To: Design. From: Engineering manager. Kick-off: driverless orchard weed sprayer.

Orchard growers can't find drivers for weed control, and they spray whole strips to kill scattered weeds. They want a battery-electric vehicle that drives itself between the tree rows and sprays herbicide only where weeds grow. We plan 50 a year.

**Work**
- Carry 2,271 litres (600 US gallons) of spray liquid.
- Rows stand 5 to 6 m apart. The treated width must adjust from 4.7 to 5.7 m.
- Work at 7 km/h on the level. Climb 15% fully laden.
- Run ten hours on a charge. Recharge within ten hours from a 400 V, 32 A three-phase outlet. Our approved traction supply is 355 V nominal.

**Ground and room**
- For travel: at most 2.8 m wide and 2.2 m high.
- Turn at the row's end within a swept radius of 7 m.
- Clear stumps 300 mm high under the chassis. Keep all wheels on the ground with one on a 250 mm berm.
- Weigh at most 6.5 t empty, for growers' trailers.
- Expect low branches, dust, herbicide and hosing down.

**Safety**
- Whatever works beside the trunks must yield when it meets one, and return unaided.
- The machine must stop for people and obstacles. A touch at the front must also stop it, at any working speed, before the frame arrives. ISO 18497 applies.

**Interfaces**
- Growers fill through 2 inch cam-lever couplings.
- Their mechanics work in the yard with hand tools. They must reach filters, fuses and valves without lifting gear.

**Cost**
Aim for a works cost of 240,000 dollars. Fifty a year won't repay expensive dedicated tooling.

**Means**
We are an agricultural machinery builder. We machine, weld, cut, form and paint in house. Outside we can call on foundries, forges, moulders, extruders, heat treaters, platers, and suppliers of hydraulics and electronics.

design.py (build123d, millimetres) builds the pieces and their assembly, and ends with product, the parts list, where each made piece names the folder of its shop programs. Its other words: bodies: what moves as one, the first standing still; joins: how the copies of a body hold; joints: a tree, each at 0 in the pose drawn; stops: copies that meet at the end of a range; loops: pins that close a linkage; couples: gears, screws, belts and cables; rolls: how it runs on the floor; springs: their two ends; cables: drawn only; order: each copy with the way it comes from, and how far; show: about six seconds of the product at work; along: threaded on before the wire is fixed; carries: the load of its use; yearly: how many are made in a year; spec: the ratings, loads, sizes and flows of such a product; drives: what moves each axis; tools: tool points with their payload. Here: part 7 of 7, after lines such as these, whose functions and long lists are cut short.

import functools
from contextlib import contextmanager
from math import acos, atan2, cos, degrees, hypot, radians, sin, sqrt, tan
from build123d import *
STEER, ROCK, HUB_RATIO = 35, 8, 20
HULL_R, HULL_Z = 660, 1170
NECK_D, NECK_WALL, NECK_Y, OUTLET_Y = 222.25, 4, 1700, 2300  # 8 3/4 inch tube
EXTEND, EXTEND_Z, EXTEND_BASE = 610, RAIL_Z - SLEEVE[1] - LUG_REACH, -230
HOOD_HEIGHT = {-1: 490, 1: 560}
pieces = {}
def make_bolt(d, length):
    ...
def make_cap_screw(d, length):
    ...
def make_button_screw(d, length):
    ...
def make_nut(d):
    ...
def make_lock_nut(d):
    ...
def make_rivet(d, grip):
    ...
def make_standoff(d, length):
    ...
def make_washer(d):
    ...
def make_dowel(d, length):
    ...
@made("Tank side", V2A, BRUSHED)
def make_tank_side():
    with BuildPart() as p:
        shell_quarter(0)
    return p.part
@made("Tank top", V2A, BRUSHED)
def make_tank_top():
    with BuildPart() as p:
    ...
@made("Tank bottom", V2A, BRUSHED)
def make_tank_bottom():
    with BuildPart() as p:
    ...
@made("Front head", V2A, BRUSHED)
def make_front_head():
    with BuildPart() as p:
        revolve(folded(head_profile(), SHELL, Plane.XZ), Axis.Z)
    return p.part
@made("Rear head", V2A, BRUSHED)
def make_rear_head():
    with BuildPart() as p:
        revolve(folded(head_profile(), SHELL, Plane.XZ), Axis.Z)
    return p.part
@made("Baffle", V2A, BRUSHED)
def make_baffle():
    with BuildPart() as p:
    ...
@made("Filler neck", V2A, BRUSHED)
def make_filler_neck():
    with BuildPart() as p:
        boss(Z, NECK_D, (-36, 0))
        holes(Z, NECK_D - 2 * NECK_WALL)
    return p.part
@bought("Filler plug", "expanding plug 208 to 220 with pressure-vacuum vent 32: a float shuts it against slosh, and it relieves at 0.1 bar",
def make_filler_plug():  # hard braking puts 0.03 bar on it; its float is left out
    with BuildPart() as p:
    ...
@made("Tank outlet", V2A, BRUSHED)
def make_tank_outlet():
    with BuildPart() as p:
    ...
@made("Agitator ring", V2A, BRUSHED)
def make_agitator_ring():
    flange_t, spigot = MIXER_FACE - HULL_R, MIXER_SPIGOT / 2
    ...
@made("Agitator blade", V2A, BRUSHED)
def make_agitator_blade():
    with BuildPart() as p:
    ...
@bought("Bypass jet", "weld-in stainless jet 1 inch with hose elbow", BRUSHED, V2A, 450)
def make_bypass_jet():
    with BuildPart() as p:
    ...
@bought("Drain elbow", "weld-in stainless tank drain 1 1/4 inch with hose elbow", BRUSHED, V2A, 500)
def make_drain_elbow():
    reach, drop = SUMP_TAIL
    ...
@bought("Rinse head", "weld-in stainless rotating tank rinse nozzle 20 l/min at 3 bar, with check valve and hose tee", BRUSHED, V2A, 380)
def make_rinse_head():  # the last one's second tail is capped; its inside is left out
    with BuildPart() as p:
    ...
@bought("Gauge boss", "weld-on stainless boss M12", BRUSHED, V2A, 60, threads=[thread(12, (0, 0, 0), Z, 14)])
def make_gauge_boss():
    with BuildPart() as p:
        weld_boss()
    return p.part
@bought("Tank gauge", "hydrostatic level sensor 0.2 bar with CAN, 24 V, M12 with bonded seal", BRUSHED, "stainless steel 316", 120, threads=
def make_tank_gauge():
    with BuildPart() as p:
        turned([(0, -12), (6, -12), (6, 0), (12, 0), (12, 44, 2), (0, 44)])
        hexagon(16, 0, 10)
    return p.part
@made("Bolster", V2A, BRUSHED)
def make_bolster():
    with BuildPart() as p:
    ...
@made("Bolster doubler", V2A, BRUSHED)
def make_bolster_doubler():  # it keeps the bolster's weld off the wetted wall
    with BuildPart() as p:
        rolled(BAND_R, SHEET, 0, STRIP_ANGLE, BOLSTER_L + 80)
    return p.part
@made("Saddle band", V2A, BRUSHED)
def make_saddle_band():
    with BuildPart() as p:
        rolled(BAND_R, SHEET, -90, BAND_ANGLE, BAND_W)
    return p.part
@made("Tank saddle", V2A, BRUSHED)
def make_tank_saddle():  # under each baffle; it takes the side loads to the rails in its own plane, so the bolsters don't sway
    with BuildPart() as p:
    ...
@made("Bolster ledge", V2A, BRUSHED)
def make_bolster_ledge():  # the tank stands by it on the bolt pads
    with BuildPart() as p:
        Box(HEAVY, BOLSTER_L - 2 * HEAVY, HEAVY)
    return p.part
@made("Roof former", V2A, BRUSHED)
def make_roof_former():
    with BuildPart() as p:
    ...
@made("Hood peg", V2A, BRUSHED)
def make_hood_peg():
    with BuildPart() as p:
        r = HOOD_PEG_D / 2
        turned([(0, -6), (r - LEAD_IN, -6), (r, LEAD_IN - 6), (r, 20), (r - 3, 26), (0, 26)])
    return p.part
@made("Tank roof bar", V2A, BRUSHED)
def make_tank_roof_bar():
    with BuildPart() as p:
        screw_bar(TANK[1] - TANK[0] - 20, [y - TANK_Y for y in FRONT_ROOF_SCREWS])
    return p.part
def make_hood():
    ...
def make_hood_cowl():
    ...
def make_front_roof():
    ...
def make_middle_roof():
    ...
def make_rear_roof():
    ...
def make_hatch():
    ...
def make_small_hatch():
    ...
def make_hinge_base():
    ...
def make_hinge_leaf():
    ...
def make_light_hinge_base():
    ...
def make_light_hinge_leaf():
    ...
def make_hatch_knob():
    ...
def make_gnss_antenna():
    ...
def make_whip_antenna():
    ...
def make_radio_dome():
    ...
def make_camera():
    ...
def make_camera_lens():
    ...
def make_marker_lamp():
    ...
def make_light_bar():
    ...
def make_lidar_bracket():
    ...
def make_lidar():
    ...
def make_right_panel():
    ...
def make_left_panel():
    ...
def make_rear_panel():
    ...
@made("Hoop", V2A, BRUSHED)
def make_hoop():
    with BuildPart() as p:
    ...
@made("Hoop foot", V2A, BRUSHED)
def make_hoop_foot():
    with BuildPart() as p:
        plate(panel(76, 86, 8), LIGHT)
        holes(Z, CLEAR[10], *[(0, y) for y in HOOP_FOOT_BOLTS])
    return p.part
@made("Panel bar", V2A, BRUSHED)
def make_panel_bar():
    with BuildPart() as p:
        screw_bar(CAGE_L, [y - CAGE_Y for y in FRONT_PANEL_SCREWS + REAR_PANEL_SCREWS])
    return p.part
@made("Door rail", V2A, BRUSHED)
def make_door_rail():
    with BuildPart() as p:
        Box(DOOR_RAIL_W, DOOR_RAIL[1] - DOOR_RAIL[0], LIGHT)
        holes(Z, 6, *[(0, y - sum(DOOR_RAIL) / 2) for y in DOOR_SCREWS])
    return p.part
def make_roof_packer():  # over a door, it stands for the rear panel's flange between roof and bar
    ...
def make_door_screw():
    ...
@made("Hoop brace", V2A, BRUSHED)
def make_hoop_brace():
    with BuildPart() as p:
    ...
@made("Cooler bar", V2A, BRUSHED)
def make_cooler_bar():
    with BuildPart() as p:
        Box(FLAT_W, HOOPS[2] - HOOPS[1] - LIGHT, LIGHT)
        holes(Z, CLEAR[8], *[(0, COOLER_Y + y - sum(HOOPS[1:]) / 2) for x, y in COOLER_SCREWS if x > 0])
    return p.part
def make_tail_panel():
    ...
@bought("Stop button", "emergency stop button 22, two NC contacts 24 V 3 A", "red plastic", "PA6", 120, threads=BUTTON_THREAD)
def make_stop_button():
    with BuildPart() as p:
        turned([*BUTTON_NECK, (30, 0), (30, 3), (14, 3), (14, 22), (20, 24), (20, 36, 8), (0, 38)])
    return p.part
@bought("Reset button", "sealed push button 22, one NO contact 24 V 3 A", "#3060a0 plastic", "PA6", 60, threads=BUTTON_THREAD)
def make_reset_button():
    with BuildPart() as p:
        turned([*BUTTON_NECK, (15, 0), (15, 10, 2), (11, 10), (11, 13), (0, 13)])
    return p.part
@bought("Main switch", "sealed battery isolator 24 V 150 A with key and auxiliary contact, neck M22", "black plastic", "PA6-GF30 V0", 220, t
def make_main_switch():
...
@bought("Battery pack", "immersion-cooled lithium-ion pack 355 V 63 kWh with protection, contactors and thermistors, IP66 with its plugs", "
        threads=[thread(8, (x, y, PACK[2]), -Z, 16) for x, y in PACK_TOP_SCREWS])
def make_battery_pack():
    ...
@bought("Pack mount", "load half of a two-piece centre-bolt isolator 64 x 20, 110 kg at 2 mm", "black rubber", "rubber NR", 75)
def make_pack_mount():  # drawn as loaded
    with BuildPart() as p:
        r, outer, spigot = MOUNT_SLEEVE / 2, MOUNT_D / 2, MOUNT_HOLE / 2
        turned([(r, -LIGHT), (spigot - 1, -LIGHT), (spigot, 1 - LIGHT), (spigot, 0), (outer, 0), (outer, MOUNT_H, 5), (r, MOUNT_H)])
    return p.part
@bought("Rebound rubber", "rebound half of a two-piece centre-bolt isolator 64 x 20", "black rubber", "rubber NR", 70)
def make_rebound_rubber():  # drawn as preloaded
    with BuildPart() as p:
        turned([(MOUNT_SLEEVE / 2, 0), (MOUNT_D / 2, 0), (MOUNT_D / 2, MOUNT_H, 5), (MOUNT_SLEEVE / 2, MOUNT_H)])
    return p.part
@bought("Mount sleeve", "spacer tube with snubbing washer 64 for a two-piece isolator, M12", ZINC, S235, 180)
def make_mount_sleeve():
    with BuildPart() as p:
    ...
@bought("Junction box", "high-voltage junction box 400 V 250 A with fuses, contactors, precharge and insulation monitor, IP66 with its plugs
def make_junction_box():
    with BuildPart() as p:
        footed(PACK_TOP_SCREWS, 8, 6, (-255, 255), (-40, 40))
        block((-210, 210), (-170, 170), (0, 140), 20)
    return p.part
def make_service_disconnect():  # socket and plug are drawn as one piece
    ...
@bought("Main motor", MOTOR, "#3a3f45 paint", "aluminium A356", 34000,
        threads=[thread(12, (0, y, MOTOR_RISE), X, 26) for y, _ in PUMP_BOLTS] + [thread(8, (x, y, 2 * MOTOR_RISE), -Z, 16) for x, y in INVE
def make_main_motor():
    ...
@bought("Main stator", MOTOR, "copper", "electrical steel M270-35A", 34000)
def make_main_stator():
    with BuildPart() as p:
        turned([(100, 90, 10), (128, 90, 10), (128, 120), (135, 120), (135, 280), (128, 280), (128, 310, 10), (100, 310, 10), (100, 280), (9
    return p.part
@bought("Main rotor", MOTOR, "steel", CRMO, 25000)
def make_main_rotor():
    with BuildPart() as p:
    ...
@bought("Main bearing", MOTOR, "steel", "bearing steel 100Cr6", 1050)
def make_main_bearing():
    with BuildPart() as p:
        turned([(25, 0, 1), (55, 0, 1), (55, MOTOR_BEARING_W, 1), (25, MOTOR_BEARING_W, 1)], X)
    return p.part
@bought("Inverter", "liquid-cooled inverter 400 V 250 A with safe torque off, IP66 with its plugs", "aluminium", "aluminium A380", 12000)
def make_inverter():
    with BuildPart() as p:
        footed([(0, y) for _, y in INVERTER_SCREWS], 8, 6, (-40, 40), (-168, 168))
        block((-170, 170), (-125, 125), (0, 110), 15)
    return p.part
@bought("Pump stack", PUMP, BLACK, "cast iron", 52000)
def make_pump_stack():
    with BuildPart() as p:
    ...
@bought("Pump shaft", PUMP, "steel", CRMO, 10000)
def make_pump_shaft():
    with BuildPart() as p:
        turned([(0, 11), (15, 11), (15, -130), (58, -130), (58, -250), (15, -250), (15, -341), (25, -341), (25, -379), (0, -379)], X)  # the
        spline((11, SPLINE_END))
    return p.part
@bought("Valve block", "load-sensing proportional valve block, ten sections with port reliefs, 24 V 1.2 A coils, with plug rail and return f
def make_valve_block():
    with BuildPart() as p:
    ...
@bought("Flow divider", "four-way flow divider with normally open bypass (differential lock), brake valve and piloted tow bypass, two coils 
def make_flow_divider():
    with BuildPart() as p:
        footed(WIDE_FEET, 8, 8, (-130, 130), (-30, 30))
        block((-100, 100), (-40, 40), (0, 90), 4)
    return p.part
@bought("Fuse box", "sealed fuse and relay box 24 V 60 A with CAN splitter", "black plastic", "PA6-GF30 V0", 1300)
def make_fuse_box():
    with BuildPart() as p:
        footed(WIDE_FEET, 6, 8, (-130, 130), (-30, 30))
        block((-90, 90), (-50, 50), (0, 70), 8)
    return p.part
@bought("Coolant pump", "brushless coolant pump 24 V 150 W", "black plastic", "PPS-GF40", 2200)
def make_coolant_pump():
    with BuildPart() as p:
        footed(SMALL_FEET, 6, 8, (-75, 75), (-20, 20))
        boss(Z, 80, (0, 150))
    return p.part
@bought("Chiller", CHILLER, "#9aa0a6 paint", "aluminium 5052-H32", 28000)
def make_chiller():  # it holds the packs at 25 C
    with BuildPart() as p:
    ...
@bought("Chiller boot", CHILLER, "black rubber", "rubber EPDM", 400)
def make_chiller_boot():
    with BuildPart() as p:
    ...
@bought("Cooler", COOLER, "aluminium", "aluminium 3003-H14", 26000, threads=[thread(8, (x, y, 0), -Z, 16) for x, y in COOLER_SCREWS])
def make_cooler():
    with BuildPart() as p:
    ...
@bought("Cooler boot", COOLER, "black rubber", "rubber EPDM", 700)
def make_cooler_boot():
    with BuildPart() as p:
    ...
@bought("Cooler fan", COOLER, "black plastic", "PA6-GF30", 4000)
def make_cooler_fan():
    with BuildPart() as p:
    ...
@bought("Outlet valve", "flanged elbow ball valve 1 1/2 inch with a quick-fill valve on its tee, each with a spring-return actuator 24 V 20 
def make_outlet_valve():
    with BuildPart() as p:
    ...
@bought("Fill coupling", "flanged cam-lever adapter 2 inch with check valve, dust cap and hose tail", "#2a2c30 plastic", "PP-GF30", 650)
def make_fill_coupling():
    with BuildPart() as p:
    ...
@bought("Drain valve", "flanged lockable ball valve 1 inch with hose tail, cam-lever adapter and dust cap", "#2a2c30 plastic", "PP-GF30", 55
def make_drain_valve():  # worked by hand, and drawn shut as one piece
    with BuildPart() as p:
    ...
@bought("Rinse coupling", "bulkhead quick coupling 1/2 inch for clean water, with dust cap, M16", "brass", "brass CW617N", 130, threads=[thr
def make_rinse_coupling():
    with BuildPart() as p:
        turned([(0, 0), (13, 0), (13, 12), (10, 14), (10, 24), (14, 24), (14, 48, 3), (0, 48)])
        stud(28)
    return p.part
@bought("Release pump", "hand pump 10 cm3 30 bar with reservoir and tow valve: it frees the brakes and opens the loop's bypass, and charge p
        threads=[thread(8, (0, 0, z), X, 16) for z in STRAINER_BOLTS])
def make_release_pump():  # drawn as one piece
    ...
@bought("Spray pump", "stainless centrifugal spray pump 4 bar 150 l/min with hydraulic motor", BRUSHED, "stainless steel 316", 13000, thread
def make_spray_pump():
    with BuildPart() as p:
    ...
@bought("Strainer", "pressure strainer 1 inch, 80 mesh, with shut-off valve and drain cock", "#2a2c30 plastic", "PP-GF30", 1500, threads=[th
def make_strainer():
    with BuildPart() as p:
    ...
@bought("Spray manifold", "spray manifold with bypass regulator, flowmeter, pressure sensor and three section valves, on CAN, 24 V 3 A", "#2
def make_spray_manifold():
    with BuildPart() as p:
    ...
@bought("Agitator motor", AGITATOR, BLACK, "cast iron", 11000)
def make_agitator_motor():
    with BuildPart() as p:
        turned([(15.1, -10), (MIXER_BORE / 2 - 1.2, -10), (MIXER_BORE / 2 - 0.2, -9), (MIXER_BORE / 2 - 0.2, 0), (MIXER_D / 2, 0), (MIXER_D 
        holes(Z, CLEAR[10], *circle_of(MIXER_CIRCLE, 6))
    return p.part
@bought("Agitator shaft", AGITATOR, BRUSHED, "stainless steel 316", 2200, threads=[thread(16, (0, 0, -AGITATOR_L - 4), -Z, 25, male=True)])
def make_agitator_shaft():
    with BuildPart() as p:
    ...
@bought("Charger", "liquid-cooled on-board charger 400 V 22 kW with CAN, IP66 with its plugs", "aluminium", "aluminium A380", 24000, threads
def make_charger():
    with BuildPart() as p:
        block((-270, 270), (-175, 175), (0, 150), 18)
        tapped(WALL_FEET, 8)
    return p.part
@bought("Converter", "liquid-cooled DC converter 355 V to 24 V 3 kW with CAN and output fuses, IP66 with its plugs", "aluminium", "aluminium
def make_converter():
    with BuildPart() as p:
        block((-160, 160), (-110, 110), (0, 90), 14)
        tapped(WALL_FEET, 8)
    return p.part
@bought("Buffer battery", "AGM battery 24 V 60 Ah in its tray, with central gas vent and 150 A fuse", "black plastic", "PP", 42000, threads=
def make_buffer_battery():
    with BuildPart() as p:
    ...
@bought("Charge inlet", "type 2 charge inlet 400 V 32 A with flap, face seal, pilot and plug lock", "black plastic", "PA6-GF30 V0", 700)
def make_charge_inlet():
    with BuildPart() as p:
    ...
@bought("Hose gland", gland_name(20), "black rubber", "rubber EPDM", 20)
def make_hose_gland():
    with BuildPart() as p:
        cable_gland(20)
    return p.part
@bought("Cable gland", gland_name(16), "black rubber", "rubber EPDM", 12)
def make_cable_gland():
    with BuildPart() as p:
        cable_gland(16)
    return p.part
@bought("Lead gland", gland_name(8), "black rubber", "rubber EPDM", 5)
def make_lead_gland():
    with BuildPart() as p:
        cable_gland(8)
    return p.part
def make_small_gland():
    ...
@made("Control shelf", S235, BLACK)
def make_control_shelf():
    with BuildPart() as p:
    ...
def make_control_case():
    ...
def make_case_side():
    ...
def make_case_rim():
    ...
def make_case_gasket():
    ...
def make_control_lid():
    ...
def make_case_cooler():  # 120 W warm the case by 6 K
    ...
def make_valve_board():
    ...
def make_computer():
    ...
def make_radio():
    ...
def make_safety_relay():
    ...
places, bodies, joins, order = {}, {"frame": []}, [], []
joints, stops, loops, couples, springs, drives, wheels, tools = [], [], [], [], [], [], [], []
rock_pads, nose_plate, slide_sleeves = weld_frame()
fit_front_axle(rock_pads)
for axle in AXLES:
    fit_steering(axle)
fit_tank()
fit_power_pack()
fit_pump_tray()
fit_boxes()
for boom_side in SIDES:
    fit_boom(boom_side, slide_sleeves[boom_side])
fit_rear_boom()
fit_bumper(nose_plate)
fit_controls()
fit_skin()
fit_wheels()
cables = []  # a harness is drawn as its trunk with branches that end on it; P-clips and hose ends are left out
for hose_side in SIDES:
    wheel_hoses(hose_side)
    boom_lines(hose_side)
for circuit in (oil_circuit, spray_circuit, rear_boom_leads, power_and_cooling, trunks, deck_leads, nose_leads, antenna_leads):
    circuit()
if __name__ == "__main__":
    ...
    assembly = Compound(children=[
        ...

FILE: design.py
        *[at * make_lug_bush() for at in places["Lug bush"]],  # Lug bush
        *[at * make_slide_tube() for at in places["Slide tube"]],  # Slide tube
        *[at * make_mast_plate() for at in places["Mast plate"]],  # Mast plate

        *[at * make_mast_foot() for at in places["Mast foot"]],  # Mast foot
        *[at * make_mast_head() for at in places["Mast head"]],  # Mast head
        *[at * make_hose_guide() for at in places["Hose guide"]],  # Hose guide
        *[at * make_carriage_plate() for at in places["Carriage plate"]],  # Carriage plate
        *[at * make_carriage_shelf() for at in places["Carriage shelf"]],  # Carriage shelf
        *[at * make_carriage_cheek() for at in places["Carriage cheek"]],  # Carriage cheek
        *[at * make_small_bush() for at in places["Small bush"]],  # Small bush
        *[at * make_lift_barrel() for at in places["Lift barrel"]],  # Lift barrel
        *[at * make_lift_rod() for at in places["Lift rod"]],  # Lift rod
        *[at * make_cylinder_pin() for at in places["Cylinder pin"]],  # Cylinder pin
        *[at * make_tilt_barrel() for at in places["Tilt barrel"]],  # Tilt barrel
        *[at * make_tilt_rod() for at in places["Tilt rod"]],  # Tilt rod
        *[at * make_lever_hub() for at in places["Lever hub"]],  # Lever hub
        *[at * make_tilt_lever() for at in places["Tilt lever"]],  # Tilt lever
        *[at * make_guide_rod() for at in places["Guide rod"]],  # Guide rod
        *[at * make_washer(20) for at in places["Washer M20"]],  # Washer M20
        *[at * make_lock_nut(20) for at in places["Lock nut M20"]],  # Lock nut M20
        *[at * make_tilt_arm() for at in places["Tilt arm"]],  # Tilt arm
        *[at * make_arm_cap() for at in places["Arm cap"]],  # Arm cap
        *[at * make_stop_cap() for at in places["Stop cap"]],  # Stop cap
        *[at * make_shaft_plate() for at in places["Shaft plate"]],  # Shaft plate
        *[at * make_tilt_shaft() for at in places["Tilt shaft"]],  # Tilt shaft
        *[at * make_hinge_tongue() for at in places["Hinge tongue"]],  # Hinge tongue
        *[at * make_hood_hanger() for at in places["Hood hanger"]],  # Hood hanger
        *[at * make_inner_post() for at in places["Inner post"]],  # Inner post
        *[at * make_long_spring_post() for at in places["Long spring post"]],  # Long spring post
        *[at * make_shock_absorber() for at in places["Shock absorber"]],  # Shock absorber
        *[at * make_proximity_switch() for at in places["Proximity switch"]],  # Proximity switch
        *[at * make_cap_screw(4, 16) for at in places["Cap screw M4x16"]],  # Cap screw M4x16
        *[at * make_inner_spray_hood() for at in places["Inner spray hood"]],  # Inner spray hood
        *[at * make_grommet() for at in places["Grommet"]],  # Grommet
        *[at * make_skirt() for at in places["Skirt"]],  # Skirt
        *[at * make_skirt_strip() for at in places["Skirt strip"]],  # Skirt strip
        *[at * make_rivet(5, 8.8) for at in places["Rivet 5x8.8"]],  # Rivet 5x8.8
        *[at * make_inner_pipe() for at in places["Inner pipe"]],  # Inner pipe
        *[at * make_nozzle_valve() for at in places["Nozzle valve"]],  # Nozzle valve
        *[at * make_nozzle_clamp() for at in places["Nozzle clamp"]],  # Nozzle clamp
        *[at * make_cap_screw(4, 20) for at in places["Cap screw M4x20"]],  # Cap screw M4x20
        *[at * make_hose_elbow() for at in places["Hose elbow"]],  # Hose elbow
        *[at * make_weed_sensor() for at in places["Weed sensor"]],  # Weed sensor
        *[at * make_sensor_plug() for at in places["Sensor plug"]],  # Sensor plug
        *[at * make_sensor_cover() for at in places["Sensor cover"]],  # Sensor cover
        *[at * make_hub_pin() for at in places["Hub pin"]],  # Hub pin
        *[at * make_stow_rest() for at in places["Stow rest"]],  # Stow rest
        *[at * make_bolt(8, 25) for at in places["Bolt M8x25"]],  # Bolt M8x25
        *[at * make_wear_screw() for at in places["Wear screw"]],  # Wear screw
        *[at * make_extension_barrel() for at in places["Extension barrel"]],  # Extension barrel
        *[at * make_extension_rod() for at in places["Extension rod"]],  # Extension rod
        *[at * make_outer_arm() for at in places["Outer arm"]],  # Outer arm
        *[at * make_lower_hinge_fork() for at in places["Lower hinge fork"]],  # Lower hinge fork
        *[at * make_upper_hinge_fork() for at in places["Upper hinge fork"]],  # Upper hinge fork
        *[at * make_stop_peg() for at in places["Stop peg"]],  # Stop peg
        *[at * make_short_spring_post() for at in places["Short spring post"]],  # Short spring post
        *[at * make_home_flag() for at in places["Home flag"]],  # Home flag
        *[at * make_tip_peg() for at in places["Tip peg"]],  # Tip peg
        *[at * make_sensor_post() for at in places["Sensor post"]],  # Sensor post
        *[at * make_left_edge_post() for at in places["Left edge post"]],  # Left edge post
        *[at * make_spray_hood() for at in places["Spray hood"]],  # Spray hood
        *[at * make_outer_pipe() for at in places["Outer pipe"]],  # Outer pipe
        *[at * make_pipe_plug() for at in places["Pipe plug"]],  # Pipe plug
        *[at * make_breakaway_pin() for at in places["Breakaway pin"]],  # Breakaway pin
        *[at * make_breakaway_spring() for at in places["Breakaway spring"]],  # Breakaway spring
        *[at * make_right_edge_post() for at in places["Right edge post"]],  # Right edge post
        *[at * make_rear_arm() for at in places["Rear arm"]],  # Rear arm
        *[at * make_tail_bracket() for at in places["Tail bracket"]],  # Tail bracket
        *[at * make_tail_tube() for at in places["Tail tube"]],  # Tail tube
        *[at * make_rear_spray_hood() for at in places["Rear spray hood"]],  # Rear spray hood
        *[at * make_rear_skirt() for at in places["Rear skirt"]],  # Rear skirt
        *[at * make_rear_skirt_strip() for at in places["Rear skirt strip"]],  # Rear skirt strip
        *[at * make_rear_pipe() for at in places["Rear pipe"]],  # Rear pipe
        *[at * make_horn() for at in places["Horn"]],  # Horn
        *[at * make_rod_bearing() for at in places["Rod bearing"]],  # Rod bearing
        *[at * make_bumper_switch() for at in places["Bumper switch"]],  # Bumper switch
        *[at * make_button_screw(4, 12) for at in places["Button screw M4x12"]],  # Button screw M4x12
        *[at * make_clamp_collar() for at in places["Clamp collar"]],  # Clamp collar
        *[at * make_bumper_yoke() for at in places["Bumper yoke"]],  # Bumper yoke
        *[at * make_bumper_bar() for at in places["Bumper bar"]],  # Bumper bar
        *[at * make_rod_stub() for at in places["Rod stub"]],  # Rod stub
        *[at * make_feeler_link() for at in places["Feeler link"]],  # Feeler link
        *[at * make_feeler_rod() for at in places["Feeler rod"]],  # Feeler rod
        *[at * make_bumper_rod() for at in places["Bumper rod"]],  # Bumper rod
        *[at * make_bar_plug() for at in places["Bar plug"]],  # Bar plug
        *[at * make_bumper_spring() for at in places["Bumper spring"]],  # Bumper spring
        *[at * make_thick_washer() for at in places["Thick washer"]],  # Thick washer
        *[at * make_cap_screw(6, 30) for at in places["Cap screw M6x30"]],  # Cap screw M6x30
        *[at * make_return_damper() for at in places["Return damper"]],  # Return damper
        *[at * make_rod_stop() for at in places["Rod stop"]],  # Rod stop
        *[at * make_control_case() for at in places["Control case"]],  # Control case
        *[at * make_standoff(3, 10) for at in places["Standoff M3x10"]],  # Standoff M3x10
        *[at * make_case_side() for at in places["Case side"]],  # Case side
        *[at * make_case_rim() for at in places["Case rim"]],  # Case rim
        *[at * make_valve_board() for at in places["Valve board"]],  # Valve board
        *[at * make_button_screw(3, 6) for at in places["Button screw M3x6"]],  # Button screw M3x6
        *[at * make_computer() for at in places["Computer"]],  # Computer
        *[at * make_radio() for at in places["Radio"]],  # Radio
        *[at * make_safety_relay() for at in places["Safety relay"]],  # Safety relay
        *[at * make_small_gland() for at in places["Small gland"]],  # Small gland
        *[at * make_case_gasket() for at in places["Case gasket"]],  # Case gasket
        *[at * make_washer(6) for at in places["Washer M6"]],  # Washer M6
        *[at * make_control_lid() for at in places["Control lid"]],  # Control lid
        *[at * make_case_cooler() for at in places["Case cooler"]],  # Case cooler
        *[at * make_button_screw(6, 10) for at in places["Button screw M6x10"]],  # Button screw M6x10
        *[at * make_lidar_bracket() for at in places["Lidar bracket"]],  # Lidar bracket
        *[at * make_button_screw(8, 16) for at in places["Button screw M8x16"]],  # Button screw M8x16
        *[at * make_lidar() for at in places["Lidar"]],  # Lidar
        *[at * make_dowel(4, 8) for at in places["Dowel 4x8"]],  # Dowel 4x8
        *[at * make_hood() for at in places["Hood"]],  # Hood
        *[at * make_hood_cowl() for at in places["Hood cowl"]],  # Hood cowl
        *[at * make_camera() for at in places["Camera"]],  # Camera
        *[at * make_camera_lens() for at in places["Camera lens"]],  # Camera lens
        *[at * make_marker_lamp() for at in places["Marker lamp"]],  # Marker lamp
        *[at * make_light_bar() for at in places["Light bar"]],  # Light bar
        *[at * make_tail_panel() for at in places["Tail panel"]],  # Tail panel
        *[at * make_service_disconnect() for at in places["Service disconnect"]],  # Service disconnect
        *[at * make_rear_panel() for at in places["Rear panel"]],  # Rear panel
        *[at * make_cap_screw(6, 8) for at in places["Cap screw M6x8"]],  # Cap screw M6x8
        *[at * make_roof_packer() for at in places["Roof packer"]],  # Roof packer
        *[at * make_front_roof() for at in places["Front roof"]],  # Front roof
        *[at * make_hatch() for at in places["Hatch"]],  # Hatch
        *[at * make_hinge_base() for at in places["Hinge base"]],  # Hinge base
        *[at * make_hinge_leaf() for at in places["Hinge leaf"]],  # Hinge leaf
        *[at * make_hatch_knob() for at in places["Hatch knob"]],  # Hatch knob
        *[at * make_whip_antenna() for at in places["Whip antenna"]],  # Whip antenna
        *[at * make_radio_dome() for at in places["Radio dome"]],  # Radio dome
        *[at * make_middle_roof() for at in places["Middle roof"]],  # Middle roof
        *[at * make_small_hatch() for at in places["Small hatch"]],  # Small hatch
        *[at * make_light_hinge_base() for at in places["Light hinge base"]],  # Light hinge base
        *[at * make_light_hinge_leaf() for at in places["Light hinge leaf"]],  # Light hinge leaf
        *[at * make_gnss_antenna() for at in places["GNSS antenna"]],  # GNSS antenna
        *[at * make_rear_roof() for at in places["Rear roof"]],  # Rear roof
        *[at * make_left_panel() for at in places["Left panel"]],  # Left panel
        *[at * make_door_screw() for at in places["Door screw"]],  # Door screw
        *[at * make_right_panel() for at in places["Right panel"]],  # Right panel
        *[at * make_tyre() for at in places["Tyre"]],  # Tyre
        *[at * make_rim() for at in places["Rim"]],  # Rim
        *[at * make_nut(20) for at in places["Nut M20"]],  # Nut M20
    ])

product = {
    "name": "Orchard spot sprayer",
    "yearly": 50,
    "pieces": pieces,
    "bodies": bodies,
    "joins": joins,
    "joints": joints,
    "stops": stops,
    "loops": loops,
    "couples": couples,
    "springs": springs,
    "drives": drives,
    "tools": tools,
    "cables": cables,
    "rolls": {"along": [0, -1, 0], "wheels": wheels},
    "order": order,
    "carries": [{"on": ["Tank bottom-1"], "newtons": 22300}],  # 2271 litres
    "show": [
        {"move": {"roll": 900, "left extension": EXTEND, "right extension": EXTEND, "agitator": 360, "main rotor": 720}, "seconds": 1.6},
        {"move": {"roll": 1500, "left lift": 250, "right lift": 200, "left tilt": 20, "right tilt": 20, "agitator": 720}, "seconds": 1.2},
        {"move": {"roll": 2100, "right breakaway": 60, "left lift": 0, "left tilt": 0}, "seconds": 1},
        {"move": {"roll": 2600, "right breakaway": 0, "left lift": 580 - HOOD_HEIGHT[-1], "right lift": 580 - HOOD_HEIGHT[1], "right tilt": 0, "left extension": 0, "right extension": 0}, "seconds": 1.2},
        {"move": {"front steering": -STEER, "rear steering": 25, "left tilt": 90, "right tilt": 90}, "seconds": 1.6},
        {"move": {"left lift": 530 - HOOD_HEIGHT[-1], "right lift": 530 - HOOD_HEIGHT[1]}, "seconds": 0.5}],
    "spec": {"size": [4580, 7160, 1930], "grams": 5652000, "volts": 355, "run_hours": 10,
             "flows": [{"of": "water", "bar": 0.2, "in": [0, NECK_Y, HULL_Z + HULL_R - 12], "out": [0, OUTLET_Y + 125, HULL_Z - HULL_R - 70], "bore": 36}]},  # from the filler neck to the outlet valve
}
